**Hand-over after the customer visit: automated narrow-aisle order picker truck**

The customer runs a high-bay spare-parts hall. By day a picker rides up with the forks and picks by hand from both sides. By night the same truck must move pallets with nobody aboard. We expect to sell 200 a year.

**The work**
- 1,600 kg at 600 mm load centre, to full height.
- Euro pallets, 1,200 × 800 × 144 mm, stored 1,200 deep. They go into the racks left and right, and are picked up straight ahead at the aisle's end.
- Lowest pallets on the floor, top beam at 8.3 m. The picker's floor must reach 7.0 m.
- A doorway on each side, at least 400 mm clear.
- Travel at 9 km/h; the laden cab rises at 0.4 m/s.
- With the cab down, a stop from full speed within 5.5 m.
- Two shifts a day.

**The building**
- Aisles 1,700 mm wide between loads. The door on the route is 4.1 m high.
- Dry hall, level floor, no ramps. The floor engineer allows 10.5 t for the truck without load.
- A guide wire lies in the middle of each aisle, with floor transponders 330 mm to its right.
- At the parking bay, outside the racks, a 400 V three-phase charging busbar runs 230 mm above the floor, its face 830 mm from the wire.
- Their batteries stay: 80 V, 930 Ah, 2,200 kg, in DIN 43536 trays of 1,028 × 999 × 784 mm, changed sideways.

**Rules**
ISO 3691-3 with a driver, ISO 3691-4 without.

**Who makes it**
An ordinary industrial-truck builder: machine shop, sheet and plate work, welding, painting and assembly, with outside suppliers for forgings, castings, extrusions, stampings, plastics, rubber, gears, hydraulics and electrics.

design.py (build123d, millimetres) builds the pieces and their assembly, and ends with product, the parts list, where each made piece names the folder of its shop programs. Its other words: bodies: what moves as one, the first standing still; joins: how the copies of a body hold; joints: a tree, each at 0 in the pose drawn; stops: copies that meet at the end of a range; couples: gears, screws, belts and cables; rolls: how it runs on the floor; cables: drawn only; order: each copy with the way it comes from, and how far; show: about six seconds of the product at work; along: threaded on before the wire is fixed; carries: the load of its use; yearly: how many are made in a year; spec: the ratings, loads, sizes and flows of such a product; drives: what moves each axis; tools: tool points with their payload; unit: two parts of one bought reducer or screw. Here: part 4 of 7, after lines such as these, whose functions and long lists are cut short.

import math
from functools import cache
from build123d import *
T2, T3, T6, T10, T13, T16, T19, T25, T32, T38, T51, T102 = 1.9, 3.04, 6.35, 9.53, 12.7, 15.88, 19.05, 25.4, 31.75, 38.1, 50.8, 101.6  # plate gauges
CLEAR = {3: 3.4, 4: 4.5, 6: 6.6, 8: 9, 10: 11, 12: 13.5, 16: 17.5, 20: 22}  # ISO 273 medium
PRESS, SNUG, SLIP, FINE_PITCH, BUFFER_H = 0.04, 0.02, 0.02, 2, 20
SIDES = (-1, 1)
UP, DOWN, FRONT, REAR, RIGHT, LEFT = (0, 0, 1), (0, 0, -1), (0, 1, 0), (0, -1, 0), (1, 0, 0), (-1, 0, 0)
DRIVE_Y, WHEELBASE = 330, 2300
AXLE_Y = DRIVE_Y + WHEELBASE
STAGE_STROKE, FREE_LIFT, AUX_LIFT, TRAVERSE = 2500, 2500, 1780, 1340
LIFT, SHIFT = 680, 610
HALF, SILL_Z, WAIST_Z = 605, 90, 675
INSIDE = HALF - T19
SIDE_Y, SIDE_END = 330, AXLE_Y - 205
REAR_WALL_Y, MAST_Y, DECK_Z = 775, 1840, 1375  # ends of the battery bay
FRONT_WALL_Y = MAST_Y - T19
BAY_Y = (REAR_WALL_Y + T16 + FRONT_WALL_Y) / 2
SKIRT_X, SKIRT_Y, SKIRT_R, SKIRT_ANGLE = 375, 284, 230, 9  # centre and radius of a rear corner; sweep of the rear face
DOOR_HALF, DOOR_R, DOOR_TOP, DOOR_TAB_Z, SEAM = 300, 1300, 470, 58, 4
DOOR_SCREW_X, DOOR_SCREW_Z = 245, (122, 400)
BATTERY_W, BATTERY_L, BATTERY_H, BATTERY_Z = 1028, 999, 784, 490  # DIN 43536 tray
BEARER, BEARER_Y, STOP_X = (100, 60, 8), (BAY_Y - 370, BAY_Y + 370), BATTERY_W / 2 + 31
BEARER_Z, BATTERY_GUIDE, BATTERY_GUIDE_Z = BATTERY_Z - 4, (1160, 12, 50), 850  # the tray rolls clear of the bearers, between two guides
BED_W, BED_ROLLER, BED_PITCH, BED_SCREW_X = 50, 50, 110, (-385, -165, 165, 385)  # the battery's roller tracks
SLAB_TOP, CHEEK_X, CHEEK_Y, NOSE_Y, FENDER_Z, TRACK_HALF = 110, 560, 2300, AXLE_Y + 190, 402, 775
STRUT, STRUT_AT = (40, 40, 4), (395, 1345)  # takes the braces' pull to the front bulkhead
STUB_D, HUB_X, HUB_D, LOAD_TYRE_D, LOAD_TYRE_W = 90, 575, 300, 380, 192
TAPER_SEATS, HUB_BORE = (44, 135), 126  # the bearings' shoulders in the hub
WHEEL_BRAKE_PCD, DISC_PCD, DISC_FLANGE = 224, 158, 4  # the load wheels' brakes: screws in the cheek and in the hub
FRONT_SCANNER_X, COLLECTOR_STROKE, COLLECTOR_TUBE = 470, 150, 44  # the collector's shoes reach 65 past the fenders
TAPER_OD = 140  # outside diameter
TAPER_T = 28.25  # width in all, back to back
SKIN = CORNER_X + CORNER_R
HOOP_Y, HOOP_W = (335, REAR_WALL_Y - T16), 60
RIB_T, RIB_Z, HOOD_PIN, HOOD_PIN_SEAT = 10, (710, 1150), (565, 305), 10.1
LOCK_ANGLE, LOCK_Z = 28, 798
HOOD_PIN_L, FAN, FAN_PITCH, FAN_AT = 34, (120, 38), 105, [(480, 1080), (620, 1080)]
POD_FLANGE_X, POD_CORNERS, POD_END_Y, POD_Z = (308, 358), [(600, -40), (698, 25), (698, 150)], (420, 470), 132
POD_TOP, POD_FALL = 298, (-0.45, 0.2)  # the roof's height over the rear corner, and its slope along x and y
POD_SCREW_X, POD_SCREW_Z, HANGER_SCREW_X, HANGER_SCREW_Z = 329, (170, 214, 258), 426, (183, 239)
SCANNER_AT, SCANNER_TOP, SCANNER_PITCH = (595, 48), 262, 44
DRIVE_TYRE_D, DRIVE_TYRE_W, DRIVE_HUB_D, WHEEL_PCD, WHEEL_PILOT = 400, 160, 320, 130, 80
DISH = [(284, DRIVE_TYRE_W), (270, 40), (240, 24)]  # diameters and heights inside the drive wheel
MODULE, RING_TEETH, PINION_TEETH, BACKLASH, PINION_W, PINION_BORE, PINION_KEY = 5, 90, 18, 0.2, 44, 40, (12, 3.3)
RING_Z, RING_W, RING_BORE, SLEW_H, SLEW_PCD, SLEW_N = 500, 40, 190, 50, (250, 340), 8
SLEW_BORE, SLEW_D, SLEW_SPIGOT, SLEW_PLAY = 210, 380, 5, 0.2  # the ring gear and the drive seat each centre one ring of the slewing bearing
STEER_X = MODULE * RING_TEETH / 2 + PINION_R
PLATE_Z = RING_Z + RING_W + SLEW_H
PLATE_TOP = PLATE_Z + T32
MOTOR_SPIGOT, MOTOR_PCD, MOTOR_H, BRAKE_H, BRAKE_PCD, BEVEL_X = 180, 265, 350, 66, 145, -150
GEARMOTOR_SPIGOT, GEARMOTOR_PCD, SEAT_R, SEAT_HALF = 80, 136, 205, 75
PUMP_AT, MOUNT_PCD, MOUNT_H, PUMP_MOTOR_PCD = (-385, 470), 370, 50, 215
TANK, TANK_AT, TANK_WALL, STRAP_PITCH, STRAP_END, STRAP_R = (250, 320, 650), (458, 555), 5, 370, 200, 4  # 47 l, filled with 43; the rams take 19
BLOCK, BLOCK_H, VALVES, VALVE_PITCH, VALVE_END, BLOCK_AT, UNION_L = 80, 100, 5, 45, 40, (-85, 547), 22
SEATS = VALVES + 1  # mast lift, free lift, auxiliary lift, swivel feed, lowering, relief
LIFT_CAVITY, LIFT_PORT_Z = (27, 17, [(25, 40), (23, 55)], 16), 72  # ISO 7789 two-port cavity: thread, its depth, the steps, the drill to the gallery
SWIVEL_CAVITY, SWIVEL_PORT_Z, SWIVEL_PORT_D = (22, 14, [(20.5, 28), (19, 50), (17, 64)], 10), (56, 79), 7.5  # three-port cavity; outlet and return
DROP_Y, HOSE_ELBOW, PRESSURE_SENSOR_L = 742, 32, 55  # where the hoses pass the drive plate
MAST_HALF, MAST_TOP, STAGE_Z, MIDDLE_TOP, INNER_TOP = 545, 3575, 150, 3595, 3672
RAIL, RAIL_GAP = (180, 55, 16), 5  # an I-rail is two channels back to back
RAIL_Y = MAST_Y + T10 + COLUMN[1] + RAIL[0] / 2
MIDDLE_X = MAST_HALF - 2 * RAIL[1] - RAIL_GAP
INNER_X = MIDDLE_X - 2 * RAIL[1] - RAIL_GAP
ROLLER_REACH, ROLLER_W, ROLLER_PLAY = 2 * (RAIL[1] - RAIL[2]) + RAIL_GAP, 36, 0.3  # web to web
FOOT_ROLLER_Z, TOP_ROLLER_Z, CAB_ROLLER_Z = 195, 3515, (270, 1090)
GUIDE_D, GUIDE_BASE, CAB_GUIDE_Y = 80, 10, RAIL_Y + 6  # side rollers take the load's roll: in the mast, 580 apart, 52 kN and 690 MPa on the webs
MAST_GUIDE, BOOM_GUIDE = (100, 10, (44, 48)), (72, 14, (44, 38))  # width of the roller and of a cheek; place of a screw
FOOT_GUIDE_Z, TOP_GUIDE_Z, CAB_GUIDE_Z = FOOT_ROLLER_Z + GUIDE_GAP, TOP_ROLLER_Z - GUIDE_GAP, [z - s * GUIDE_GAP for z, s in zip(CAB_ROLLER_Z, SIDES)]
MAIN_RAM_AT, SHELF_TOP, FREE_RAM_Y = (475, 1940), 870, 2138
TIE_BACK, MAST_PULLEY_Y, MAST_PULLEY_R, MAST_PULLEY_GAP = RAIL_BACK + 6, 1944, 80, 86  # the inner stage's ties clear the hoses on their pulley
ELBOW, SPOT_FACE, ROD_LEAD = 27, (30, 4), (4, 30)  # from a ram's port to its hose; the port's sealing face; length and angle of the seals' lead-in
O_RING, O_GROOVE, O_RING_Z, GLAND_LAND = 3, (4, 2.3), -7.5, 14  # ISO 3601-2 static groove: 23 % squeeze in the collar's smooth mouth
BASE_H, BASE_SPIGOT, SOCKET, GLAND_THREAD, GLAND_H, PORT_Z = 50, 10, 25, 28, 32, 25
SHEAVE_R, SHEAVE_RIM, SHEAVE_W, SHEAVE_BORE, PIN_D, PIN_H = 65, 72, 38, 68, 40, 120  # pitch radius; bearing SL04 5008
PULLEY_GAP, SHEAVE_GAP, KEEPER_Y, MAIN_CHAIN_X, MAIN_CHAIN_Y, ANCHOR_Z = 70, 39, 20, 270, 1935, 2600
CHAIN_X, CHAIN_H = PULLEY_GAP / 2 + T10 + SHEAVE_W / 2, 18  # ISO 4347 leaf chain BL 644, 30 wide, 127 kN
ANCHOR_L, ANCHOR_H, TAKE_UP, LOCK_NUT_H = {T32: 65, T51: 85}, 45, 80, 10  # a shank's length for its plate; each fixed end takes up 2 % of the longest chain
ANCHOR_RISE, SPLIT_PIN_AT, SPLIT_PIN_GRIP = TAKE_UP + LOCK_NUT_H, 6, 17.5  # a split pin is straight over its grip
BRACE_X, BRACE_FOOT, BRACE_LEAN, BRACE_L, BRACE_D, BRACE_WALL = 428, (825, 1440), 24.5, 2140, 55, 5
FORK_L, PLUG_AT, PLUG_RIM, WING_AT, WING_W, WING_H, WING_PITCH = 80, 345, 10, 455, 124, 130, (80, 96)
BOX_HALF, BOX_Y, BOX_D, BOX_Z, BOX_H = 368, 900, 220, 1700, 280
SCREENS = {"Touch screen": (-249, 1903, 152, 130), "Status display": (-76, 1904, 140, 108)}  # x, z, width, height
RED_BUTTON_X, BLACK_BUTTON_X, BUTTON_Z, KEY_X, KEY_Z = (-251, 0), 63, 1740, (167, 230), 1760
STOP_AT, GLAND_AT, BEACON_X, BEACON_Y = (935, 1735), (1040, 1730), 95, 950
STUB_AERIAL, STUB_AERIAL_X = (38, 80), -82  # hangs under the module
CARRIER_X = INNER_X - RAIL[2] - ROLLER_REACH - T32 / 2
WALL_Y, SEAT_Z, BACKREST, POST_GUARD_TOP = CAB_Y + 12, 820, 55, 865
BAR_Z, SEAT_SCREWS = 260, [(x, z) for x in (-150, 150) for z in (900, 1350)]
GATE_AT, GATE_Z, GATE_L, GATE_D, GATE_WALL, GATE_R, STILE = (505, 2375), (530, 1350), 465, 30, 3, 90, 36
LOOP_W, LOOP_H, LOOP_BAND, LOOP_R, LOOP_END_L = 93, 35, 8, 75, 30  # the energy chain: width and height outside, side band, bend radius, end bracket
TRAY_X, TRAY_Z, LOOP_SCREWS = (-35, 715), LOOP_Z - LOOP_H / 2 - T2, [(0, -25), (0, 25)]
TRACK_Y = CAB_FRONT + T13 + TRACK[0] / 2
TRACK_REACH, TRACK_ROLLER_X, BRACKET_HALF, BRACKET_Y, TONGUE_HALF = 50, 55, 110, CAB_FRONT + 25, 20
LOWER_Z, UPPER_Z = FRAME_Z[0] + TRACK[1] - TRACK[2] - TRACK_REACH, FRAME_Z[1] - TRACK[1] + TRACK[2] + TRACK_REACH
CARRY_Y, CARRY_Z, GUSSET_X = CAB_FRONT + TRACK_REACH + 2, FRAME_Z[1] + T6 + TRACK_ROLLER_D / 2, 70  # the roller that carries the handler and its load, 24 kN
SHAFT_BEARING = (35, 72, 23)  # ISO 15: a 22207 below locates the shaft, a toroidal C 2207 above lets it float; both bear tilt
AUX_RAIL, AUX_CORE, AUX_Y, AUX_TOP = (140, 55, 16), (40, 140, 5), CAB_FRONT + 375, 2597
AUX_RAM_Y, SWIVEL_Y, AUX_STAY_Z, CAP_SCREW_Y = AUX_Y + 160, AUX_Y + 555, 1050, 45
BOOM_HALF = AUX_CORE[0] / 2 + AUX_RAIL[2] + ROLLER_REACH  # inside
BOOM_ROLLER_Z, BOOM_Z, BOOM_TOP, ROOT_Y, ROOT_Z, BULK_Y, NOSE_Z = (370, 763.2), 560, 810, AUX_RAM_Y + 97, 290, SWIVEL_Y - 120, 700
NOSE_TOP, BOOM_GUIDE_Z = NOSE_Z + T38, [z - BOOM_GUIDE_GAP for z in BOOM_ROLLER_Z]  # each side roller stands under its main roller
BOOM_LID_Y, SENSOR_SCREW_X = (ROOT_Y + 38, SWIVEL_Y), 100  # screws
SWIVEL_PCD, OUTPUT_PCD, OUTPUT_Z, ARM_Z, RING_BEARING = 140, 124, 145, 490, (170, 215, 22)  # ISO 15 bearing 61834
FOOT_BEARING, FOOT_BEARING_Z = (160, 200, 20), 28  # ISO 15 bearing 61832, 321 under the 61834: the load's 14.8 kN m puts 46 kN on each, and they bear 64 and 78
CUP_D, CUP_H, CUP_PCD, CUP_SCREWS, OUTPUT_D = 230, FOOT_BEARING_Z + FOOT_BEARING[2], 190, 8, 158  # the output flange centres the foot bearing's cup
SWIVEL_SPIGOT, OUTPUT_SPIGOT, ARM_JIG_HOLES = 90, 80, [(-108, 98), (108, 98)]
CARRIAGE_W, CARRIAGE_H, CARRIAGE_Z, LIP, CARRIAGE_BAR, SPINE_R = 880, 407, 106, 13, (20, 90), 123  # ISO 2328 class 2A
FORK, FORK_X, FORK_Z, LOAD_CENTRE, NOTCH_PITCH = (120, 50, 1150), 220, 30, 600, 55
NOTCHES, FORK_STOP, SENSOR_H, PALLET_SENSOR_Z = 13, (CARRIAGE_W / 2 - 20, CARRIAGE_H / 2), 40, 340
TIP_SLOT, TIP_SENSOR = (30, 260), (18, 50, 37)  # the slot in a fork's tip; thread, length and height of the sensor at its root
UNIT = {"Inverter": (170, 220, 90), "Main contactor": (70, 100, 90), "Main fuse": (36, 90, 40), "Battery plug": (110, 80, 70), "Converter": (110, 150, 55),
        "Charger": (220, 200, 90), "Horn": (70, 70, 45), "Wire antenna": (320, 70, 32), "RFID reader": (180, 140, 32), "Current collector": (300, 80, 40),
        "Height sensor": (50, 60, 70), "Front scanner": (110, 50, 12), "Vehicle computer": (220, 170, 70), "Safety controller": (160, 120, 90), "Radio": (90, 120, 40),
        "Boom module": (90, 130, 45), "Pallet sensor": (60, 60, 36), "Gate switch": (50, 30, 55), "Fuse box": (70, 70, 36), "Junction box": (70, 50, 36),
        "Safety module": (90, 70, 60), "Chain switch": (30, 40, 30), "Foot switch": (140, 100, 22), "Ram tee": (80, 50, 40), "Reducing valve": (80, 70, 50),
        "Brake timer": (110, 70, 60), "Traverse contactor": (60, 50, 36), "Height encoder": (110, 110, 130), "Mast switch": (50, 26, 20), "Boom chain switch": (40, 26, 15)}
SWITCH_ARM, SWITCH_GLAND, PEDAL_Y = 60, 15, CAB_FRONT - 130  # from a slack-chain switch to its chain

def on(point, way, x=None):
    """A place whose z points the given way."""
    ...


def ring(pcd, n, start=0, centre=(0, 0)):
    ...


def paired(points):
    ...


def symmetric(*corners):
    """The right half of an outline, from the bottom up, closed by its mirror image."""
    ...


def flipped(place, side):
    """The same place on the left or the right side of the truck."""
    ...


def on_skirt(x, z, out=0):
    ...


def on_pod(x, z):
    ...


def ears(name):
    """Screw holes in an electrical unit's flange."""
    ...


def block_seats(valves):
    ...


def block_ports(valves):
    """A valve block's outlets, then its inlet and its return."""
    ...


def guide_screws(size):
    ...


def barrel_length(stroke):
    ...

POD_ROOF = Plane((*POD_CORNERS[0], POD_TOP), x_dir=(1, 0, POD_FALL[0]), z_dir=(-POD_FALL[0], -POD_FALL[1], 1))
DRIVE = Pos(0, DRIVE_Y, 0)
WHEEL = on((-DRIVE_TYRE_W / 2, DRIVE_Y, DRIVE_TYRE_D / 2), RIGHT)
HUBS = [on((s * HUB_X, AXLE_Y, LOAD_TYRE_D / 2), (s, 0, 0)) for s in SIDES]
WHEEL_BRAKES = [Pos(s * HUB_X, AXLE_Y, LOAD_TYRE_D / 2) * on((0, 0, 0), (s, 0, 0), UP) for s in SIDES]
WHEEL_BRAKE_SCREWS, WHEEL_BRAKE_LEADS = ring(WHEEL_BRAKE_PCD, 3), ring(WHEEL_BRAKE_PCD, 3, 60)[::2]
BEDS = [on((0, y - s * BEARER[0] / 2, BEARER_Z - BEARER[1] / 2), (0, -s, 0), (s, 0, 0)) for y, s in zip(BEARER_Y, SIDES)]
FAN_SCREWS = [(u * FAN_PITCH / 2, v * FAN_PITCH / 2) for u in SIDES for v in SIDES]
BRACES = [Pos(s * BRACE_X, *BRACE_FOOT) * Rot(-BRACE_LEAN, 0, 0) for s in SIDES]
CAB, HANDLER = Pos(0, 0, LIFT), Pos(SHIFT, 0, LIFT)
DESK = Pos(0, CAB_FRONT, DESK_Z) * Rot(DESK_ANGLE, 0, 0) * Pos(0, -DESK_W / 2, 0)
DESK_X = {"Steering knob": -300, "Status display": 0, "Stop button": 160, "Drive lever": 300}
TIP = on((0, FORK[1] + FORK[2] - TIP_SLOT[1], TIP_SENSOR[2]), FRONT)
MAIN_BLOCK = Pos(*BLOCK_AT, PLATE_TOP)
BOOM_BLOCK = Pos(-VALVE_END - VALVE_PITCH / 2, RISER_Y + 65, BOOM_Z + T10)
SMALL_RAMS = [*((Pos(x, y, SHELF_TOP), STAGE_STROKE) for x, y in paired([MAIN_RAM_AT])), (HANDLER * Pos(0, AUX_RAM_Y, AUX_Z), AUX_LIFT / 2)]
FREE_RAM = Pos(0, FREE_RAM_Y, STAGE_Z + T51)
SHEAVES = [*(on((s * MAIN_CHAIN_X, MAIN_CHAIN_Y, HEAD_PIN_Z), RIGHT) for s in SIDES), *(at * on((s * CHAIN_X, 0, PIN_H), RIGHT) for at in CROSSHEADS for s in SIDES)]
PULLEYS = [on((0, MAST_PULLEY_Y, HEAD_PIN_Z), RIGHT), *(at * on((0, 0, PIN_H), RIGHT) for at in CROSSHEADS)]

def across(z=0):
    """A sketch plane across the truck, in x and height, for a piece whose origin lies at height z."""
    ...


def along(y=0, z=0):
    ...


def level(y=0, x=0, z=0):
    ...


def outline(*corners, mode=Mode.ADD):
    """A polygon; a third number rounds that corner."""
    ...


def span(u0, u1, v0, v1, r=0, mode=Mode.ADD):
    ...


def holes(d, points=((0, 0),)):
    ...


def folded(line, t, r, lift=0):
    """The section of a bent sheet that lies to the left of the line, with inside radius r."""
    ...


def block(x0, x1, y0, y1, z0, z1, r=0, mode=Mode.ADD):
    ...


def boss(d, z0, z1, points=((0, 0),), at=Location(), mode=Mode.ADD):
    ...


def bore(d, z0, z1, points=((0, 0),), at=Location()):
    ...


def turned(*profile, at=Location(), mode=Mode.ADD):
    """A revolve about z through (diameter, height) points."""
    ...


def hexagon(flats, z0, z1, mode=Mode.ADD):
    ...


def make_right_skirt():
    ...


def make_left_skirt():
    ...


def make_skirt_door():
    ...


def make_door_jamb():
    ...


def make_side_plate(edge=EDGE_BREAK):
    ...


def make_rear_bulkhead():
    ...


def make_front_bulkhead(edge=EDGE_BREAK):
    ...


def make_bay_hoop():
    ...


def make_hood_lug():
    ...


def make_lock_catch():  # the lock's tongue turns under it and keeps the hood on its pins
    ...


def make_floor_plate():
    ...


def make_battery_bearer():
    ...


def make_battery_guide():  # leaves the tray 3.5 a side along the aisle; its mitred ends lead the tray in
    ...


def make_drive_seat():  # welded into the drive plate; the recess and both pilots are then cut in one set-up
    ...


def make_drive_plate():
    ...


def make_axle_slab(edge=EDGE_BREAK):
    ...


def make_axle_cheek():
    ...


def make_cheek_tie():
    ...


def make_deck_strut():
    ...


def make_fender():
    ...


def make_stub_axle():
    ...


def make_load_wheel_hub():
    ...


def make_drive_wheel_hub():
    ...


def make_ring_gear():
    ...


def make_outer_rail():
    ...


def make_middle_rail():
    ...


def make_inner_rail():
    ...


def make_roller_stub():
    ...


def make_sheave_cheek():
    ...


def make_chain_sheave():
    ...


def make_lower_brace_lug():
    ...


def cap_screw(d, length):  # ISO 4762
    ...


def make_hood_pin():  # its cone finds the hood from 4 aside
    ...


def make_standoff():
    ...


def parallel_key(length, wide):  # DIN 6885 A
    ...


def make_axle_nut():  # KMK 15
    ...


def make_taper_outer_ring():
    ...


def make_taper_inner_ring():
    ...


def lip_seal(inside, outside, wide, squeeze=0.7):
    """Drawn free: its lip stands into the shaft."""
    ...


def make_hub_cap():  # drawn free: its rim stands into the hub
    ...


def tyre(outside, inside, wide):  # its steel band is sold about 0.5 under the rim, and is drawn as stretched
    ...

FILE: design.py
@cache
def chain_anchor(length):
    with BuildPart() as anchor:
        block(-16, 16, -13, 13, 0, ANCHOR_H, 2)
        boss(20, -length, 0)
        boss(8, -18, 18, at=on((0, 0, 33), RIGHT))
        bore(5, -11, 11, at=on((0, 0, SPLIT_PIN_AT - length), RIGHT))
    return anchor.part


@cache
def make_split_pin():  # ISO 1234 5 x 32, its legs opened beyond the M20 shank
    d, shank, gap, eye_r, eye_z, turn = 4.5, SPLIT_PIN_GRIP, 0.045, 2.3, 5.5, 60
    foot_r = (eye_z ** 2 + gap ** 2 - eye_r ** 2) / (2 * (eye_r - gap))
    x, z = (foot_r + gap) * eye_r / (foot_r + eye_r), foot_r * eye_z / (foot_r + eye_r)
    with BuildPart() as pin:
        for side, length in ((1, 36), (-1, 32)):
            with BuildSketch() as section:  # half-round wire, the flat inside
                Circle(d / 2)
                with Locations((side * (gap - d), 0)):
                    Rectangle(2 * d, 2 * d, mode=Mode.SUBTRACT)
            with BuildLine(Plane.XZ) as leg:
                straight = Line((side * gap, 0), (side * gap, -shank))
                bend = JernArc(straight @ 1, straight % 1, d, side * turn)
                Line(bend @ 1, bend @ 1 + (bend % 1) * (length - shank - bend.length))
            sweep(section.sketch, path=leg.line)
        with BuildLine(Plane.XZ) as eye:
            foot = TangentArc((-gap, 0), (-x, z), tangent=(0, 1))
            crown = TangentArc((-x, z), (x, z), tangent=foot % 1)
            TangentArc((x, z), (gap, 0), tangent=crown % 1)
        sweep(section.sketch, path=eye.line)
    return pin.part


def make_loop_end():  # clamps the lines, and is screwed on by its outer face
    with BuildPart() as end:
        block(-LOOP_END_L / 2, LOOP_END_L / 2, -LOOP_W / 2, LOOP_W / 2, -LOOP_H / 2, LOOP_H / 2)
        block(-LOOP_END_L, LOOP_END_L, LOOP_BAND - LOOP_W / 2, LOOP_W / 2 - LOOP_BAND, -8.5, 8.5, mode=Mode.SUBTRACT)
        bore(6, 0, LOOP_H / 2, LOOP_SCREWS)
    return end.part


def make_wire_end():
    with BuildPart() as end:
        hexagon(10, 0, 8)
        boss(6, -9, 24)
    return end.part


def make_clevis():  # DIN 71752 G 20 x 40
    with BuildPart() as fork:
        with BuildSketch(along()):
            outline((-20, -25, 16), (20, -25, 16), (20, 52), (-20, 52))
            holes(20.1)
        extrude(amount=20, both=True)
        boss(34, 52, FORK_L)
        block(-10, 10, -21, 21, -26, 40, mode=Mode.SUBTRACT)
        bore(20, 40, FORK_L)
    return fork.part


def threaded_rod(length):
    with BuildPart() as rod:
        boss(20, -length, 0)
    return rod.part


@cache
def hose_union(d):  # ISO 8434-1, with an ISO 9974 stud
    with BuildPart() as union:
        boss(d, -12, UNION_L)
        hexagon({18: 24, 22: 27}[d], 0, 9)
        bore(d - 7, -12, UNION_L)
    return union.part


def make_hose_elbow():  # ISO 8434-1, M22 x 1.5 stud, its cone toward +y
    cone = on((0, 0, HOSE_ELBOW), FRONT)
    with BuildPart() as elbow:
        add(hose_union(22))
        block(-13, 13, -13, 13, HOSE_ELBOW - 13, HOSE_ELBOW + 13, 3)
        boss(22, 0, HOSE_ELBOW, at=cone)
        bore(15, 0, HOSE_ELBOW)
        bore(14, -8, HOSE_ELBOW, at=cone)
    return elbow.part


def screw_plug(d):  # DIN 908
    with BuildPart() as bung:
        turned((0, -12), (d, -12), (d, 0), (d + 5, 0), (d + 5, 4), (0, 4))
        hexagon(d / 2 - 1, -3.5, 4, Mode.SUBTRACT)
    return bung.part


def make_bleed_screw():  # M6 x 8, with a captive DIN 7603 copper ring
    with BuildPart() as screw:
        add(Pos(0, 0, 1) * cap_screw(6, 8))
        boss(10, 0, 1)
    return screw.part


def make_burst_valve():  # elbow with a hose-burst valve, its cone toward +y
    with BuildPart() as elbow:
        boss(18, -12, 16)
        hexagon(24, 0, 8)
        block(-11, 11, -11, 11, 16, 38, 3)
        boss(18, 0, 22, at=on((0, 0, ELBOW), FRONT))
    return elbow.part

# ======== Bought units: drive
def make_gearbox_case():
    axle = on((0, 0, DRIVE_TYRE_D / 2), RIGHT)
    with BuildPart() as case:
        boss(300, 415, RING_Z)
        boss(RING_BORE - 0.05, RING_Z, RING_Z + 10)
        boss(270, 415, RING_Z - 10, [(BEVEL_X, 0)])
        block(-212, -100, -70, 70, 200, 430, 12)
        turned((0, -215), (230, -215), (270, -200), (270, -112), (240, -97), (0, -97), at=axle)
        bore(250, 427, 470, [(BEVEL_X, 0)])  # helical stage
        bore(70, 427, 470)
        bore(50.06, 470, RING_Z + 10)
        bore(40.06, 300, 427, [(BEVEL_X, 0)])
        bore(246, -200, -120, at=axle)  # bevel stage
        bore(60.06, -208, -97, at=axle)
        bore(12, RING_Z - 24, RING_Z, ring(SLEW_PCD[0], SLEW_N))
    return case.part


def make_gearbox_input():
    with BuildPart() as shaft:
        turned((0, 427.1), (60, 427.1), (60, 469.9), (50, 469.9), (50, 530), (30, 530), (30, 480), (0, 480))
    return shaft.part


def make_bevel_shaft():
    with BuildPart() as shaft:
        turned((0, 285), (34, 285), (46, 315), (40, 315), (40, 427.1), (56, 427.1), (56, 430), (239, 430), (239, 467), (56, 467), (56, 469.9), (0, 469.9))
    return shaft.part


def make_wheel_shaft():
    with BuildPart() as shaft:
        turned((0, -127.9), (60, -127.9), (60, -115), (230, -115), (230, -93.5), (170, -87.5), (165, -98), (76, -98), (76, -40.1), (60, -40.1), (60, -16),
               (170, -16), (170, 0), (WHEEL_PILOT - 0.05, 0), (WHEEL_PILOT - 0.05, 10), (0, 10))
        bore(16, -16, 0, ring(WHEEL_PCD, 6))
    return shaft.part


def make_slewing_inner_ring():
    with BuildPart() as inner:
        turned((SLEW_BORE, 0), (290, 0), (290, 15), (310, 25), (290, 35), (290, SLEW_H - 5), (SLEW_BORE, SLEW_H - 5))
        bore(CLEAR[12], 0, SLEW_H, ring(SLEW_PCD[0], SLEW_N))
        bore(20, 30, SLEW_H, ring(SLEW_PCD[0], SLEW_N))
    return inner.part


def make_slewing_outer_ring():
    with BuildPart() as outer:
        turned((290.1, 5), (SLEW_D, 5), (SLEW_D, SLEW_H - 1), (SLEW_D - 2, SLEW_H), (290.1, SLEW_H), (290.1, 35), (310.1, 25), (290.1, 15))
        bore(12, SLEW_H - 25, SLEW_H, ring(SLEW_PCD[1], SLEW_N, 22.5))
    return outer.part


def motor_frame(d, flange, high):
    """A truck motor's stator: flange, tie rods, slotted end shield and terminal box."""
    with BuildPart() as frame:
        turned((0, -8), (MOTOR_SPIGOT - 0.05, -8), (MOTOR_SPIGOT - 0.05, 0), (flange, 0), (flange, 18), (d, 18), (d, high - 80), (d + 20, high - 80), (d + 20, high - 68),
               (d + 6, high - 68), (d + 6, high - 6), (d - 6, high), (0, high))
        boss(8, 18, high - 80, ring(d + 10, 4))
        with Locations((0, 0, high - 36)), PolarLocations(d / 2, 20):
            Box(16, 16, 44, mode=Mode.SUBTRACT)
        block(-55, 55, d / 2 - 20, d / 2 + 30, high - 130, high - 85, 4)
    return frame.part


def make_traction_stator():
    with BuildPart() as stator:
        add(motor_frame(220, 290, MOTOR_H))
        bore(CLEAR[12], 0, 18, ring(MOTOR_PCD, 4, 45))
        bore(40.06, -8, MOTOR_H)
        bore(131, 30, MOTOR_H - 40)
        bore(8, MOTOR_H - 18, MOTOR_H, ring(BRAKE_PCD, 3))
    return stator.part


def make_traction_rotor():
    top = MOTOR_H - 40.1
    with BuildPart() as rotor:
        turned((0, 485 - PLATE_TOP), (30, 485 - PLATE_TOP), (30, -20), (40, -20), (40, 30.1), (52, 30.1), (52, 60), (130, 60), (130, top - 30), (52, top - 30), (52, top), (40, top),
               (40, MOTOR_H), (30, MOTOR_H), (30, MOTOR_H + 30), (12, MOTOR_H + 30), (12, MOTOR_H + BRAKE_H + 25), (0, MOTOR_H + BRAKE_H + 25))
    return rotor.part


def make_brake_magnet():
    with BuildPart() as magnet:
        turned((130, 0), (165, 0), (165, BRAKE_H - 2), (161, BRAKE_H), (45, BRAKE_H), (45, 30), (56, 30), (56, 12.2), (130, 12.2))
        bore(CLEAR[8], 0, BRAKE_H, ring(BRAKE_PCD, 3))
        bore(4, BRAKE_H - 10, BRAKE_H, paired([(38, 0)]))
    return magnet.part


def make_brake_disc():
    with BuildPart() as disc:
        turned((30, 0.1), (124, 0.1), (124, 12.1), (52, 12.1), (52, 28), (30, 28))
    return disc.part


def make_wheel_brake_magnet():  # reaches from the cheek into the hub's hollow
    back = CHEEK_X - HUB_X
    with BuildPart() as magnet:
        turned((198, back), (250, back), (250, 66), (244, 72), (198, 72), (198, 64.3), (242, 64.3), (242, 33.7), (198, 33.7))
        bore(12, back, back + 22, WHEEL_BRAKE_SCREWS)
    return magnet.part


def make_wheel_brake_discs():  # four discs on a splined carrier, drawn as one
    with BuildPart() as discs:
        turned((TAPER_OD + 2, -DISC_FLANGE), (194, -DISC_FLANGE), (194, 34), (240, 34), (240, 64), (186, 64), (186, 0), (TAPER_OD + 2, 0))
        bore(CLEAR[8], -DISC_FLANGE, 0, ring(DISC_PCD, 4))
    return discs.part


def make_travel_encoder():
    with BuildPart() as encoder:
        boss(58, 0, 42)
        block(-45, 45, -9, 9, 0, 3)
        bore(12.1, 0, 28)
        bore(CLEAR[4], 0, 3, paired([(38, 0)]))
    return encoder.part


def gearmotor_case(spigot, high):
    with BuildPart() as case:
        with BuildSketch():
            RectangleRounded(120, 120, 12)
            holes(CLEAR[10], ring(GEARMOTOR_PCD, 4, 45))
        extrude(amount=14)
        turned((0, -5), (spigot - 0.05, -5), (spigot - 0.05, 0), (104, 0), (104, 115), (115, 115), (115, high - 45), (100, high - 45), (100, high - 4), (92, high), (0, high))
        for z in (130, 142, high - 75, high - 63):  # cooling slots
            turned((109, z), (116, z), (116, z + 6), (109, z + 6), mode=Mode.SUBTRACT)
        turned((0, -5), (50.06, -5), (50.06, 20), (70, 20), (70, 100), (0, 100), mode=Mode.SUBTRACT)
    return case.part


def make_steering_output():
    end = RING_Z - 2 - PLATE_TOP
    with BuildPart() as shaft:
        turned((0, end + 1), (PINION_BORE - 0.02, end + 1), (PINION_BORE - 0.02, end + PINION_W), (50, end + PINION_W), (50, 20.1), (69, 20.1), (69, 99.9), (0, 99.9))
        add(Pos(15, 0, end + PINION_W / 2) * parallel_key(36, 11.98))
        bore(12, end, end + 26)
    return shaft.part


def make_traverse_output():
    with BuildPart() as sleeve:
        turned((SHAFT_BEARING[0], -3), (50, -3), (50, 20.1), (69, 20.1), (69, 99.9), (0, 99.9), (0, 75), (SHAFT_BEARING[0], 75))
        block(0, 20.8, -5, 5, -3, 75, mode=Mode.SUBTRACT)
    return sleeve.part


# ======== Bought units: hydraulics and load handling
def make_pump_motor():
    with BuildPart() as motor:
        add(motor_frame(250, 272, 440))
        bore(12, 0, 20, ring(PUMP_MOTOR_PCD, 4, 45))
        bore(10, -8, 14, paired([(68, 0)]))
        bore(60, -8, 0)
    return motor.part


def make_gear_pump():
    with BuildPart() as pump:
        with BuildSketch():
            SlotOverall(165, 90)
            holes(CLEAR[10], paired([(68, 0)]))
        extrude(amount=-14)
        boss(59.95, 0, 6)
        block(-48, 48, -55, 55, -150, -12, 10)
        boss(30, 0, 66, at=on((0, 0, -115), FRONT))
        boss(50, -170, -140)
    return pump.part


def make_return_filter():  # its tube ends 240 under the lowest oil level
    with BuildPart() as head:
        turned((0, 80 - TANK[2]), (32, 80 - TANK[2]), (32, -180), (46, -180), (46, -14), (51, -TANK_WALL - 1), (49.8, -TANK_WALL - 0.2), (49.8, 0), (100, 0), (100, 45), (84, 58), (0, 62))
        for way in (LEFT, REAR):
            boss(26, 0, 70, at=on((0, 0, 24), way))
        boss(10, 45, 60, ring(84, 4, 45))
    return head.part


def make_filler_cap():
    with BuildPart() as cap:
        turned((0, -120), (5, -120), (5, -14), (22, -14), (26, -TANK_WALL - 1), (24.8, -TANK_WALL - 0.2), (24.8, 0), (40, 0), (40, 25), (56, 25), (56, 46), (48, 52), (0, 52))
    return cap.part


def make_tank_outlet():
    with BuildPart() as outlet:
        turned((32, -20), (39.5, -20), (39.5, 0), (64, 0), (64, 6), (38, 6), (38, 50), (41, 52), (37, 60), (32, 60))
    return outlet.part


def cartridge(size, *head):
    """A screw-in valve, with a sealing land in each reamed step of its cavity."""
    thread, depth, steps, _ = size
    stem, tip = steps[-1][0] - 3, 2 - steps[-1][1]
    with BuildPart() as valve:
        turned((0, tip), (stem, tip), (stem, 2 - depth), (thread, 2 - depth), (thread, 10), *head)
        for (_, z), (d, _) in zip(steps, steps[1:]):  # their O-rings are drawn squeezed
            boss(d, -z - 10, -z - 4)
        hexagon(thread + 5, 0, 9)
    return valve.part


def solenoid_valve(size):
    return cartridge(size, (38, 10), (38, 60), (24, 60), (24, 72), (0, 72))


def make_relief_valve():
    return cartridge(LIFT_CAVITY, (27, 40), (10, 40), (10, 55), (0, 55))


def make_pressure_sensor():
    with BuildPart() as sensor:
        boss(22, -12, PRESSURE_SENSOR_L)
        hexagon(27, 0, 10)
    return sensor.part


def roller(d, combined=False):
    """A roller whose ring runs on the rail's flanges; a combined one has a small roller in its face."""
    # Its ring turns on an inner ring; it is drawn as one piece
    inside = 50
    with BuildPart() as body:
        turned((inside + 2, 0), (d - 6, 0), (d, 3), (d, ROLLER_W - 3), (d - 6, ROLLER_W), (0, ROLLER_W), (0, 26), (inside, 26), (inside, 1))
        if combined:
            block(-9, 9, -9, 9, ROLLER_W - 4, ROLLER_W + 2, 1.5)
    return body.part


@cache
def side_roller(size):  # turns in its bracket, and shims set its play; it is drawn as one piece
    wide, cheek, (_, screw) = size
    axle = ROLLER_REACH - ROLLER_PLAY - GUIDE_D / 2
    with BuildPart() as body:
        with BuildSketch():
            RectangleRounded(wide + 2 + 2 * cheek, 2 * screw + 14, 6)
            holes(CLEAR[8], guide_screws(size))
            Rectangle(wide + 2, 52, mode=Mode.SUBTRACT)
        extrude(amount=GUIDE_BASE)
        with BuildSketch(along().offset(wide / 2 + 1), along().offset(-wide / 2 - 1 - cheek)):
            outline(*symmetric((28, 0), (28, axle + 26, 20)))
        extrude(amount=cheek)
        boss(35, -wide / 2 - 1, wide / 2 + 1, at=on((0, 0, axle), RIGHT))
        boss(GUIDE_D, -wide / 2, wide / 2, at=on((0, 0, axle), RIGHT))
    return body.part


def make_roller_track():  # its rollers turn; it is drawn as one piece
    axle = BATTERY_Z - BED_ROLLER / 2 - BEARER_Z + BEARER[1] / 2
    axles = [(BED_PITCH * k, axle) for k in range(-4, 5)]
    with BuildPart() as track:
        block(-490, 490, -28, 26, 0, BED_W)
        bore(BED_ROLLER + 6, 6, BED_W - 6, axles)
        boss(BED_ROLLER, 7, BED_W - 7, axles)
        boss(16, 0, BED_W, axles)
        bore(CLEAR[8], 0, BED_W, [(x, 0) for x in BED_SCREW_X])
    return track.part


def make_actuator_body():
    top = NOSE_Z - OUTPUT_Z
    seat = ARM_Z + T25 - OUTPUT_Z
    with BuildPart() as body:
        turned((120.06, 22.2), (FOOT_BEARING[0] - 2, 22.2), (FOOT_BEARING[0], 24), (FOOT_BEARING[0], CUP_H), (166, CUP_H),
               (166, seat - 30), (RING_BEARING[0], seat - 27), (RING_BEARING[0], seat), (180, seat), (180, top), (SWIVEL_SPIGOT - 0.1, top), (SWIVEL_SPIGOT - 0.1, top + 8),
               (60.06, top + 8), (60.06, 330), (140, 330), (140, 290), (120.06, 290))
        bore(12, top - 24, top, ring(SWIVEL_PCD, 12, 15))
        boss(20, 80, 100, paired([(VALVE_PITCH / 2, 0)]), on((0, 0, BOOM_Z + T10 + SWIVEL_PORT_Z[0] - OUTPUT_Z), REAR))
    return body.part


def make_actuator_shaft():
    top = NOSE_TOP - OUTPUT_Z
    with BuildPart() as shaft:
        turned((40, -8), (OUTPUT_SPIGOT - 0.1, -8), (OUTPUT_SPIGOT - 0.1, 0), (OUTPUT_D - 0.1, 0), (OUTPUT_D - 0.1, 22), (120, 22),
               (120, 290.1), (139, 290.1), (139, 329.9), (60, 329.9), (60, top), (40, top))
        bore(16, 0, 22, ring(OUTPUT_PCD, 8, 22.5))
    return shaft.part


def make_swivel_sensor():  # on a bridge, under which the cable passes
    with BuildPart() as sensor:
        with BuildSketch(across()):
            folded([(-108, 0), (-86, 0), (-86, SENSOR_H), (86, SENSOR_H), (86, 0), (108, 0)], 4, 2)
        extrude(amount=8, both=True)
        boss(44, SENSOR_H, 66)
        block(-10, 10, -44, 0, 48, 62, 2)
        bore(CLEAR[6], 0, 4, paired([(SENSOR_SCREW_X, 0)]))
    return sensor.part


def make_swivel_magnet():  # on the axis, 2 under the sensor; its stalk stays on the forks' side, away from the cable
    with BuildPart() as carrier:
        turned((30, -15), (39, -15), (40 + PRESS, -14), (40 + PRESS, 0), (52, 0), (52, 4), (30, 4))
        with BuildSketch(along()):
            outline((17, 4), (24, 4), (24, SENSOR_H - 4, 3), (0, SENSOR_H - 4), (0, SENSOR_H - 9), (17, SENSOR_H - 9))
        extrude(amount=5, both=True)
        boss(16, SENSOR_H - 9, SENSOR_H - 2)
    return carrier.part


def make_fork():  # ISO 2328 class 2A
    wide, thick, long = FORK
    top, low = CARRIAGE_Z + CARRIAGE_H - FORK_Z, CARRIAGE_Z - FORK_Z
    with BuildPart() as fork:
        with BuildSketch(along()):
            outline((0, 0, 60), (long / 2, 0), (thick + long, thick - 12, 4), (thick + long, thick, 4), (thick, thick, 20), (thick, top + 30, 15), (0, top + 30))
            outline((0, top), (-T16 - 0.4, top), (-T16 - 0.4, top - LIP + 1), (-34, top - LIP + 1), (-34, top + 24, 8), (0, top + 24))
            outline((0, low - 0.5), (-T16 - 0.4, low - 0.5), (-T16 - 0.4, low + LIP - 1), (-34, low + LIP - 1), (-34, low - 16, 8), (0, low - 16))
        extrude(amount=wide / 2, both=True)
        bore(16, top, top + 30, [(0, -T16 / 2 - 1)])
        bore(26, top + 24, top + 30, [(0, -T16 / 2 - 1)])
        block(-TIP_SLOT[0] / 2, TIP_SLOT[0] / 2, TIP.position.Y, thick + long, 0, thick, mode=Mode.SUBTRACT)
        bore(TIP_SENSOR[0], -TIP_SENSOR[1] - 5, 0, at=TIP)
        bore(8, -long, 0, at=TIP)  # the sensor's lead leaves by the heel
    return fork.part


def make_fork_sensor():  # looks out of the carried pallet's far end, at the beam and into the slot
    with BuildPart() as sensor:
        boss(TIP_SENSOR[0], -TIP_SENSOR[1], 0)
        hexagon(19, 0, 10)
    return sensor.part


def make_fork_latch():
    with BuildPart() as latch:
        turned((0, -32), (15.4, -32), (15.4, -22), (16, -22), (16, 0), (22, 0), (22, 8), (10, 8), (10, 14), (24, 18), (24, 28), (0, 30))
    return latch.part


def make_seat():  # folded up, as it is when the truck drives itself
    with BuildPart() as seat:
        block(-230, 230, 0, BACKREST, 0, 600, 20)
        block(-220, 220, BACKREST / 2, GATE_AT[1] - GATE_D / 2 - WALL_Y - T3, 25, 425, 20)  # the cushion
        block(-60, 60, 40, 65, 540, 700, 8)
        with BuildSketch(across().offset(-45)):  # headrest
            outline(*symmetric((195, 630, 50), (175, 820, 70)))
        extrude(amount=-45)
        bore(8, -20, 0, SEAT_SCREWS, on((0, 0, -SEAT_Z), REAR))
    return seat.part


# ======== Bought units: electrics
def make_battery_tray():
    with BuildPart() as tray:
        block(-BATTERY_W / 2, BATTERY_W / 2, -BATTERY_L / 2, BATTERY_L / 2, 0, BATTERY_H)
        block(8 - BATTERY_W / 2, BATTERY_W / 2 - 8, 8 - BATTERY_L / 2, BATTERY_L / 2 - 8, 8, BATTERY_H, mode=Mode.SUBTRACT)
        bore(30, -BATTERY_W, BATTERY_W, paired([(250, BATTERY_H - 28)]), on((0, 0, 0), RIGHT))
    return tray.part


def make_battery_cells():  # forty cells with their plugs and links
    w, d, top = (BATTERY_W - 16) / 5, (BATTERY_L - 16) / 8, BATTERY_H - 60
    with BuildPart() as cells:
        block(-2.5 * w, 2.5 * w, -4 * d, 4 * d, 8, top - 10)
        with Locations((0, 0, top - 5)), GridLocations(w, d, 5, 8):
            Box(w - 6, d - 6, 10)
        with Locations((0, 0, top + 9)):
            with GridLocations(w, d, 5, 8):
                Cylinder(18, 18)
            with Locations(*[((i - 2) * w + 55 * (-1) ** k, (k - 3) * d) for i in range(5) for k in range(7)]):
                Box(24, d + 24, 18)
    return cells.part


def unit(name):
    """An electrical unit in its housing, on a flange; the large ones have fins."""
    w, h, d = UNIT[name]
    with BuildPart() as body:
        with BuildSketch():
            RectangleRounded(w + 38, h, 5)
            holes(CLEAR[6], ears(name))
        extrude(amount=4)
        with BuildSketch():
            RectangleRounded(w, h - 2, 6)
        extrude(amount=d)
        chamfer(body.edges().group_by(Axis.Z)[-1], 3)
        if h >= 150:
            with Locations((0, 0, d)), GridLocations(16, 0, int(w / 16) - 2, 1):
                Box(8, h - 40, 12, mode=Mode.SUBTRACT)
        if name == "Inverter":  # its fan blows on the fins
            turned((0, d - 8), (92, d - 8), (92, d + 18), (86, d + 18), (86, d + 14), (36, d + 14), (36, d + 18), (0, d + 18), at=Pos(0, 35))
        if name == "Front scanner":  # hangs head down, and scans 95 above the floor, under the lowered cab and its load handler
            block(-w / 2, w / 2, -84, -h / 2 + 2, 0, 118, 6)
            turned((0, -h / 2), (100, -h / 2), (84, 26), (80, 32), (0, 32), at=on((0, 0, 66), FRONT))
        if name == "Chain switch":  # its sprung lever lies on the taut chain
            block(-8, 8, h / 2 - 2, SWITCH_ARM + 15, 5, 11.3)
        if name == "Boom chain switch":  # its sprung shoe lies on the taut chain; its gland passes the wall
            block(-10, 10, -10, 10, d, ROOT_Y - AUX_RAM_Y - SHEAVE_R - CHAIN_H / 2)
            boss(12, -SWITCH_GLAND, 0)
        if name == "Reducing valve":  # its setting screw, under a sealed cap
            hexagon(27, d, d + 10)
            boss(20, d, d + 45)
        if name == "Current collector":  # its actuator lies inside the chassis
            boss(COLLECTOR_TUBE, -COLLECTOR_STROKE - 30, 0)
            block(-12.1, 12.1, -12.1, 12.1, 0, d, mode=Mode.SUBTRACT)
            bore(36.2, -COLLECTOR_STROKE - 20, 0)
    return body.part


def make_collector_head():
    d = UNIT["Current collector"][2]
    with BuildPart() as head:
        block(-125, 125, -36, 36, d, d + 8)
        block(-12, 12, -12, 12, -COLLECTOR_STROKE, d)
        boss(36, -COLLECTOR_STROKE - 18, -COLLECTOR_STROKE)
        for y in (-27, -9, 9, 27):  # sprung arms with their shoes
            block(-120, 110, y - 6, y + 6, d + 4, d + 25, 3)
            block(40, 140, y - 4, y + 4, d + 20, d + 45, 3)
    return head.part


def make_bay_fan():  # its rotor is drawn with the frame
    side, deep = FAN
    with BuildPart() as fan:
        with BuildSketch():
            RectangleRounded(side, side, 6)
            holes(side - 4)
            holes(4, FAN_SCREWS)
        extrude(amount=deep)
        boss(50, 0, deep - 2)
        with Locations((0, 0, 2)), PolarLocations(side / 3, 4):
            Box(side / 3 - 2, 5, 4)
        with Locations((0, 0, deep / 2 + 2)), PolarLocations(38, 7):
            Box(32, 30, 2, rotation=(45, 0, 0))
    return fan.part


def make_scanner_body():  # hangs head down
    with BuildPart() as body:
        boss(120, POD_Z - SCANNER_TOP, 0)
        bore(6, -12, 0, [(0, s * SCANNER_PITCH / 2) for s in SIDES])
    return body.part


def make_scanner_optics():
    with BuildPart() as hood:
        turned((0, -61), (122, -61), (142, -8), (142, 0), (0, 0))
    return hood.part


def make_scanner_cap():
    with BuildPart() as cap:
        boss(160, -99, -61)
        fillet(cap.edges().filter_by(GeomType.CIRCLE), 7)
    return cap.part


def screen_bezel(name):
    _, _, w, h = SCREENS[name]
    with BuildPart() as bezel:
        with BuildSketch():
            RectangleRounded(w, h, 6)
        extrude(amount=18)
        add(screen_glass(name), mode=Mode.SUBTRACT)
        bore(6, 0, 12, paired([(50, 0)]))
    return bezel.part


def screen_glass(name):
    _, _, w, h = SCREENS[name]
    with BuildPart() as glass:
        block(16 - w / 2, w / 2 - 16, (16 if name == "Touch screen" else 40) - h / 2, h / 2 - 12, 16, 18)
    return glass.part


def panel_device(*head):  # the contact block that clips on behind is drawn as a stem
    """A device for a 22 mm hole, with this outline in front of the panel."""
    with BuildPart() as device:
        turned((0, -40), (20, -40), (20, -14), (22, -14), (22, 0), *head)
    return device.part


def make_push_button():
    return panel_device((30, 0), (30, 9), (24, 10), (24, 13), (0, 14))


def make_harness_socket():
    return panel_device((30, 0), (30, 4), (24, 4), (24, 14), (0, 14))


def make_stop_button():
    return panel_device((29.5, 0), (29.5, 11), (18, 11), (18, 20), (40, 20), (40, 30), (32, 37), (0, 39))


def make_key_switch():
    with BuildPart() as switch:
        add(panel_device((30, 0), (30, 9), (20, 14), (0, 14)))
        block(-1.5, 1.5, -30, 12, 13, 38, 1)
    return switch.part


def make_aerial():
    with BuildPart() as aerial:
        add(panel_device((60, 0), (60, 45), (0, 45)))
        fillet(aerial.edges().group_by(Axis.Z)[-1], 26)
    return aerial.part


def make_stub_aerial():
    d, length = STUB_AERIAL
    with BuildPart() as aerial:
        add(panel_device((d + 12, 0), (d + 12, 10), (d, 14), (d, length), (0, length)))
        fillet(aerial.edges().group_by(Axis.Z)[-1], 16)
    return aerial.part


def make_warning_lamp():
    with BuildPart() as lamp:
        add(panel_device((30, 0), (30, 16), (0, 16)))
        turned((0, -35), (60, -35), (92, -10), (92, 22), (76, 22), (76, 16), (0, 16), at=on((0, 0, 52), REAR))
    return lamp.part


def make_warning_lens():
    with BuildPart() as lens:
        turned((0, 16), (75.8, 16), (75.8, 21), (50, 28), (0, 31), at=on((0, 0, 52), REAR))
    return lens.part


def make_hood_lock():
    with BuildPart() as lock:
        turned((0, -34), (8, -34), (8, -28), (22, -28), (22, 0), (32, 0), (30, 5), (0, 5))
        block(-1, 1, -6, 6, 1, 5, mode=Mode.SUBTRACT)
    return lock.part


def make_lock_tongue():
    with BuildPart() as tongue:
        with BuildSketch(level(z=-32)):
            span(-10, 45, -10, 10, 6)
            holes(8)
        extrude(amount=4)
    return tongue.part


def make_light_unit():
    with BuildPart() as light:
        turned((0, 14), (20, 14), (24.8, 10), (24.8, 0), (32, 0), (32, -10), (0, -10))
    return light.part


# ======== The truck
if __name__ == "__main__":
    def sides(place):
        return [flipped(place, s) for s in SIDES]

    def rail_pair(x):
        return [Pos(s * x, RAIL_Y, STAGE_Z) * Rot(0, 0, way * s * 90) for s in SIDES for way in SIDES]

    def columns(*heights):
        return [Pos(s * MAIN_RAM_AT[0], MAIN_RAM_AT[1], z) * Rot(0, 90 - s * 90, 0) for s in SIDES for z in heights]

    def on_mast_webs(foot, top, cab, cab_y=RAIL_Y):
        return [*sides(on((MAST_HALF - RAIL[2], RAIL_Y, top), LEFT)), *sides(on((MIDDLE_X + RAIL[2], RAIL_Y, foot), RIGHT)),
                *sides(on((MIDDLE_X - RAIL[2], RAIL_Y, top), LEFT)), *sides(on((INNER_X + RAIL[2], RAIL_Y, foot), RIGHT)),
                *(CAB * on((s * (CARRIER_X + T32 / 2), cab_y, z), (s, 0, 0)) for s in SIDES for z in cab)]

    def on_boom_sides(heights):
        return [HANDLER * on((s * BOOM_HALF, AUX_Y, z), (-s, 0, 0)) for s in SIDES for z in heights]

    rams = [at for at, _ in SMALL_RAMS]
    ram_feet = [*(at * on((0, 0, -T25), DOWN) for at in rams), FREE_RAM * on((0, 0, -T51), DOWN)]
    collars = [at * Pos(0, 0, BASE_H + barrel_length(stroke) - SOCKET) for at, stroke in [*SMALL_RAMS, (FREE_RAM, FREE_LIFT / 2)]]
    glands = [at * Pos(0, 0, SOCKET + GLAND_THREAD + GLAND_LAND) for at in collars]
    pistons = [at * Pos(0, 0, BASE_H + BASE_SPIGOT) for at in [*rams, FREE_RAM * Pos(0, 0, LIFT / 2)]]
    mast_stubs, boom_stubs = on_mast_webs(FOOT_ROLLER_Z, TOP_ROLLER_Z, CAB_ROLLER_Z), on_boom_sides(BOOM_ROLLER_Z)
    guides = {MAST_GUIDE: on_mast_webs(FOOT_GUIDE_Z, TOP_GUIDE_Z, CAB_GUIDE_Z, CAB_GUIDE_Y), BOOM_GUIDE: on_boom_sides(BOOM_GUIDE_Z)}
    track_stubs = [HANDLER * on((s * TRACK_ROLLER_X, TRACK_Y, z), way) for z, way in ((LOWER_Z, UP), (UPPER_Z, DOWN)) for s in SIDES]
    carrying_stub = HANDLER * on((0, CARRY_Y, CARRY_Z), REAR)
    roller_seat = Pos(0, 0, -ROLLER_PLAY - 2 - ROLLER_W)
    head_forks = [*paired([(MAIN_CHAIN_X, MAIN_CHAIN_Y, SHEAVE_GAP)]), (0, MAST_PULLEY_Y, MAST_PULLEY_GAP)]
    pins = [*((at, "Sheave pin") for at in SHEAVES[:2]), (PULLEYS[0], "Pulley pin"), *((at, "Crosshead pin") for at in PULLEYS[1:])]
    clevises = [at * end for at in BRACES for end in (Pos(), Pos(0, 0, BRACE_L) * Rot(180, 0, 0))]
    screens = [*(on((x, BOX_Y, z), REAR) for x, z, _, _ in SCREENS.values()), CAB * DESK]
    red_buttons = [on((x, BOX_Y, BUTTON_Z), REAR) for x in RED_BUTTON_X]
    black_button = on((BLACK_BUTTON_X, BOX_Y, BUTTON_Z), REAR)
    keys = [on((x, BOX_Y, KEY_Z), REAR) for x in KEY_X]
    stops = [*sides(on((BOX_HALF, *STOP_AT), RIGHT)), CAB * DESK * Pos(DESK_X["Stop button"], 0)]
    beacons = [Pos(s * BEACON_X, BEACON_Y, BOX_Z + BOX_H) for s in SIDES]
    aerial, stub_aerial = Pos(0, BEACON_Y, BOX_Z + BOX_H), on((STUB_AERIAL_X, BEACON_Y, BOX_Z), DOWN)
    box_glands = sides(on((BOX_HALF, *GLAND_AT), RIGHT))
    knob, lever = (CAB * DESK * Pos(DESK_X[name], 0) for name in ("Steering knob", "Drive lever"))
    scanners = [Pos(x, y, 0) for x, y in paired([SCANNER_AT])]
    hanger = on_pod(HANGER_SCREW_X, SCANNER_TOP) * Rot(-90, 0, 0) * Pos(0, T3, 0)
    left_roof = Plane(flipped(Location(POD_ROOF), -1).position, x_dir=(-1, 0, POD_FALL[0]), z_dir=(-POD_FALL[0], POD_FALL[1], -1))
    gates = [CAB * Pos(s * GATE_AT[0], GATE_AT[1], 0) for s in SIDES]
    motor, steerer = DRIVE * Pos(0, 0, PLATE_TOP), Pos(STEER_X, DRIVE_Y, 0)
    half_tooth = Rot(0, 0, 180 / PINION_TEETH)
    tank = Pos(*TANK_AT, PLATE_TOP)
    swivel = HANDLER * Pos(0, SWIVEL_Y, 0)
    blocks = [(MAIN_BLOCK, SEATS), (HANDLER * BOOM_BLOCK, 2)]
    main_ports, boom_ports = ([at * port for port in block_ports(n)] for at, n in blocks)
    main_seats, boom_seats = ([at * seat for seat in block_seats(n)] for at, n in blocks)
    outer_rail, middle_rail, inner_rail, stub, cheek = make_outer_rail(), make_middle_rail(), make_inner_rail(), make_roller_stub(), make_sheave_cheek()
    standoff, valve, sheave = make_standoff(), solenoid_valve(LIFT_CAVITY), make_chain_sheave()

    assembly = Compound(children=[
        Pos(0, BAY_Y, SILL_Z) * make_floor_plate(),  # Floor plate-1
        *[Pos(s * (HALF - T19 / 2), SIDE_Y, SILL_Z) * make_side_plate() for s in SIDES],  # Side plate

        Pos(0, REAR_WALL_Y, SILL_Z) * make_rear_bulkhead(),  # Rear bulkhead-1
        Pos(0, FRONT_WALL_Y, SILL_Z) * make_front_bulkhead(),  # Front bulkhead-1
        Pos(0, DRIVE_Y, PLATE_Z) * make_drive_plate(),  # Drive plate-1
        Pos(0, DRIVE_Y, PLATE_Z) * make_drive_seat(),  # Drive seat-1
        Pos(-SKIRT_X, SKIRT_Y, SILL_Z) * make_left_skirt(),  # Left skirt-1
        Pos(SKIRT_X, SKIRT_Y, SILL_Z) * make_right_skirt(),  # Right skirt-1
        *[on_skirt(s * DOOR_SCREW_X, sum(DOOR_SCREW_Z) / 2, -T10) * Rot(0, 0, 90 - s * 90) * Pos(25, 0) * make_door_jamb() for s in SIDES],  # Door jamb
        Pos(0, 0, DOOR_TAB_Z) * make_skirt_door(),  # Skirt door-1
        *[on_skirt(s * DOOR_SCREW_X, z) * cap_screw(12, 25) for s in SIDES for z in DOOR_SCREW_Z],  # Door screw
        *[Pos(0, y, WAIST_Z) * make_bay_hoop() for y in HOOP_Y],  # Bay hoop
        *[Pos(x, y, z) * make_hood_lug() for z in RIB_Z for x, y in paired([HOOD_PIN])],  # Hood lug
        *[Pos(x, y, z - T10) * make_hood_pin() for z in RIB_Z for x, y in paired([HOOD_PIN])],  # Hood pin
        Pos(SKIN - HOOP_W, HOOP_Y[0], LOCK_Z + 10.2) * make_lock_catch(),  # Lock catch-1
        *[Pos(0, y, BEARER_Z - BEARER[1] / 2) * Rot(0, 0, 90 + s * 90) * make_battery_bearer() for y, s in zip(BEARER_Y, SIDES)],  # Battery bearer
        *[Pos(0, y, BATTERY_GUIDE_Z) * Rot(0, 0, turn) * make_battery_guide() for y, turn in ((REAR_WALL_Y + T16, 0), (FRONT_WALL_Y, 180))],  # Battery guide
        *[at * make_roller_track() for at in BEDS],  # Roller track
        *[at * Pos(x, 0, BED_W) * cap_screw(8, 60) for at in BEDS for x in BED_SCREW_X],  # Track screw
        Pos(0, MAST_Y, SLAB_TOP) * make_axle_slab(),  # Axle slab-1
        *[Pos(s * (CHEEK_X - T51 / 2), AXLE_Y, SLAB_TOP) * Location(along()) * make_axle_cheek() for s in SIDES],  # Axle cheek
        *[Pos(x, y, SLAB_TOP) * make_cheek_tie() for x in (-INSIDE, CHEEK_X) for y in (CHEEK_Y + T25, SIDE_END)],  # Cheek tie
        *[on((x, REAR_WALL_Y + T16, z), FRONT) * make_deck_strut() for x, z in paired([STRUT_AT])],  # Deck strut
        *[Pos(s * (CHEEK_X + TRACK_HALF) / 2, AXLE_Y, FENDER_Z) * make_fender() for s in SIDES],  # Fender
        *[at * make_stub_axle() for at in HUBS],  # Stub axle
        *[Pos(s * BRACE_X, *BRACE_FOOT) * make_lower_brace_lug() for s in SIDES],  # Lower brace lug

        *[at * make_load_wheel_hub() for at in HUBS],  # Load wheel hub
        *[at * tyre(LOAD_TYRE_D, HUB_D, LOAD_TYRE_W) for at in HUBS],  # Load tyre
        *[at * on((0, 0, z), way) * make_taper_outer_ring() for at in HUBS for z, way in zip(TAPER_SEATS, (DOWN, UP))],  # Wheel bearing cup
        *[at * on((0, 0, z), way) * make_taper_inner_ring() for at in HUBS for z, way in zip(TAPER_SEATS, (DOWN, UP))],  # Wheel bearing cone
        *[at * Pos(0, 0, 2) * lip_seal(100, TAPER_OD + 0.4, 12) for at in HUBS],  # Hub seal
        *[at * Pos(0, 0, TAPER_SEATS[1] + TAPER_T) * make_axle_nut() for at in HUBS],  # Axle nut
        *[at * Pos(0, 0, LOAD_TYRE_W) * make_hub_cap() for at in HUBS],  # Hub cap
        *[at * make_wheel_brake_magnet() for at in WHEEL_BRAKES],  # Wheel brake magnet
        *[at * make_wheel_brake_discs() for at in HUBS],  # Wheel brake discs
        *[at * on((x, y, CHEEK_X - T51 - HUB_X), DOWN) * cap_screw(12, 70) for at in WHEEL_BRAKES for x, y in WHEEL_BRAKE_SCREWS],  # Wheel brake screw
        *[at * on((x, y, -DISC_FLANGE), DOWN) * cap_screw(8, 16) for at in HUBS for x, y in ring(DISC_PCD, 4)],  # Disc screw

        DRIVE * make_gearbox_case(),  # Gearbox case-1
        DRIVE * make_gearbox_input(),  # Gearbox input-1
        DRIVE * Pos(BEVEL_X, 0) * make_bevel_shaft(),  # Bevel shaft-1
        WHEEL * make_wheel_shaft(),  # Wheel shaft-1
        WHEEL * make_drive_wheel_hub(),  # Drive wheel hub-1
        WHEEL * tyre(DRIVE_TYRE_D, DRIVE_HUB_D, DRIVE_TYRE_W),  # Drive tyre-1
        *[WHEEL * Pos(x, y, DISH[-1][1]) * cap_screw(16, 40) for x, y in ring(WHEEL_PCD, 6)],  # Wheel screw
        DRIVE * Pos(0, 0, RING_Z) * make_ring_gear(),  # Ring gear-1
        DRIVE * Pos(0, 0, RING_Z + RING_W) * make_slewing_inner_ring(),  # Slewing inner ring-1
        DRIVE * Pos(0, 0, RING_Z + RING_W) * make_slewing_outer_ring(),  # Slewing outer ring-1
        *[DRIVE * Pos(x, y, RING_Z + RING_W + 30) * cap_screw(12, 90) for x, y in ring(SLEW_PCD[0], SLEW_N)],  # Gearbox screw
        *[motor * Pos(x, y) * cap_screw(12, 50) for x, y in ring(SLEW_PCD[1], SLEW_N, 22.5)],  # Slewing screw
        motor * make_traction_stator(),  # Traction stator-1
        motor * make_traction_rotor(),  # Traction rotor-1
        *[motor * Pos(x, y, 18) * cap_screw(12, 35) for x, y in ring(MOTOR_PCD, 4, 45)],  # Motor screw
        motor * Pos(0, 0, MOTOR_H) * make_brake_magnet(),  # Brake magnet-1
        motor * Pos(0, 0, MOTOR_H) * make_brake_disc(),  # Brake disc-1
        *[motor * Pos(x, y, MOTOR_H + BRAKE_H) * cap_screw(8, 80) for x, y in ring(BRAKE_PCD, 3)],  # Brake screw
        motor * Pos(0, 0, MOTOR_H + BRAKE_H) * make_travel_encoder(),  # Travel encoder-1
        *[motor * Pos(s * 38, 0, MOTOR_H + BRAKE_H + 3) * cap_screw(4, 10) for s in SIDES],  # Encoder screw
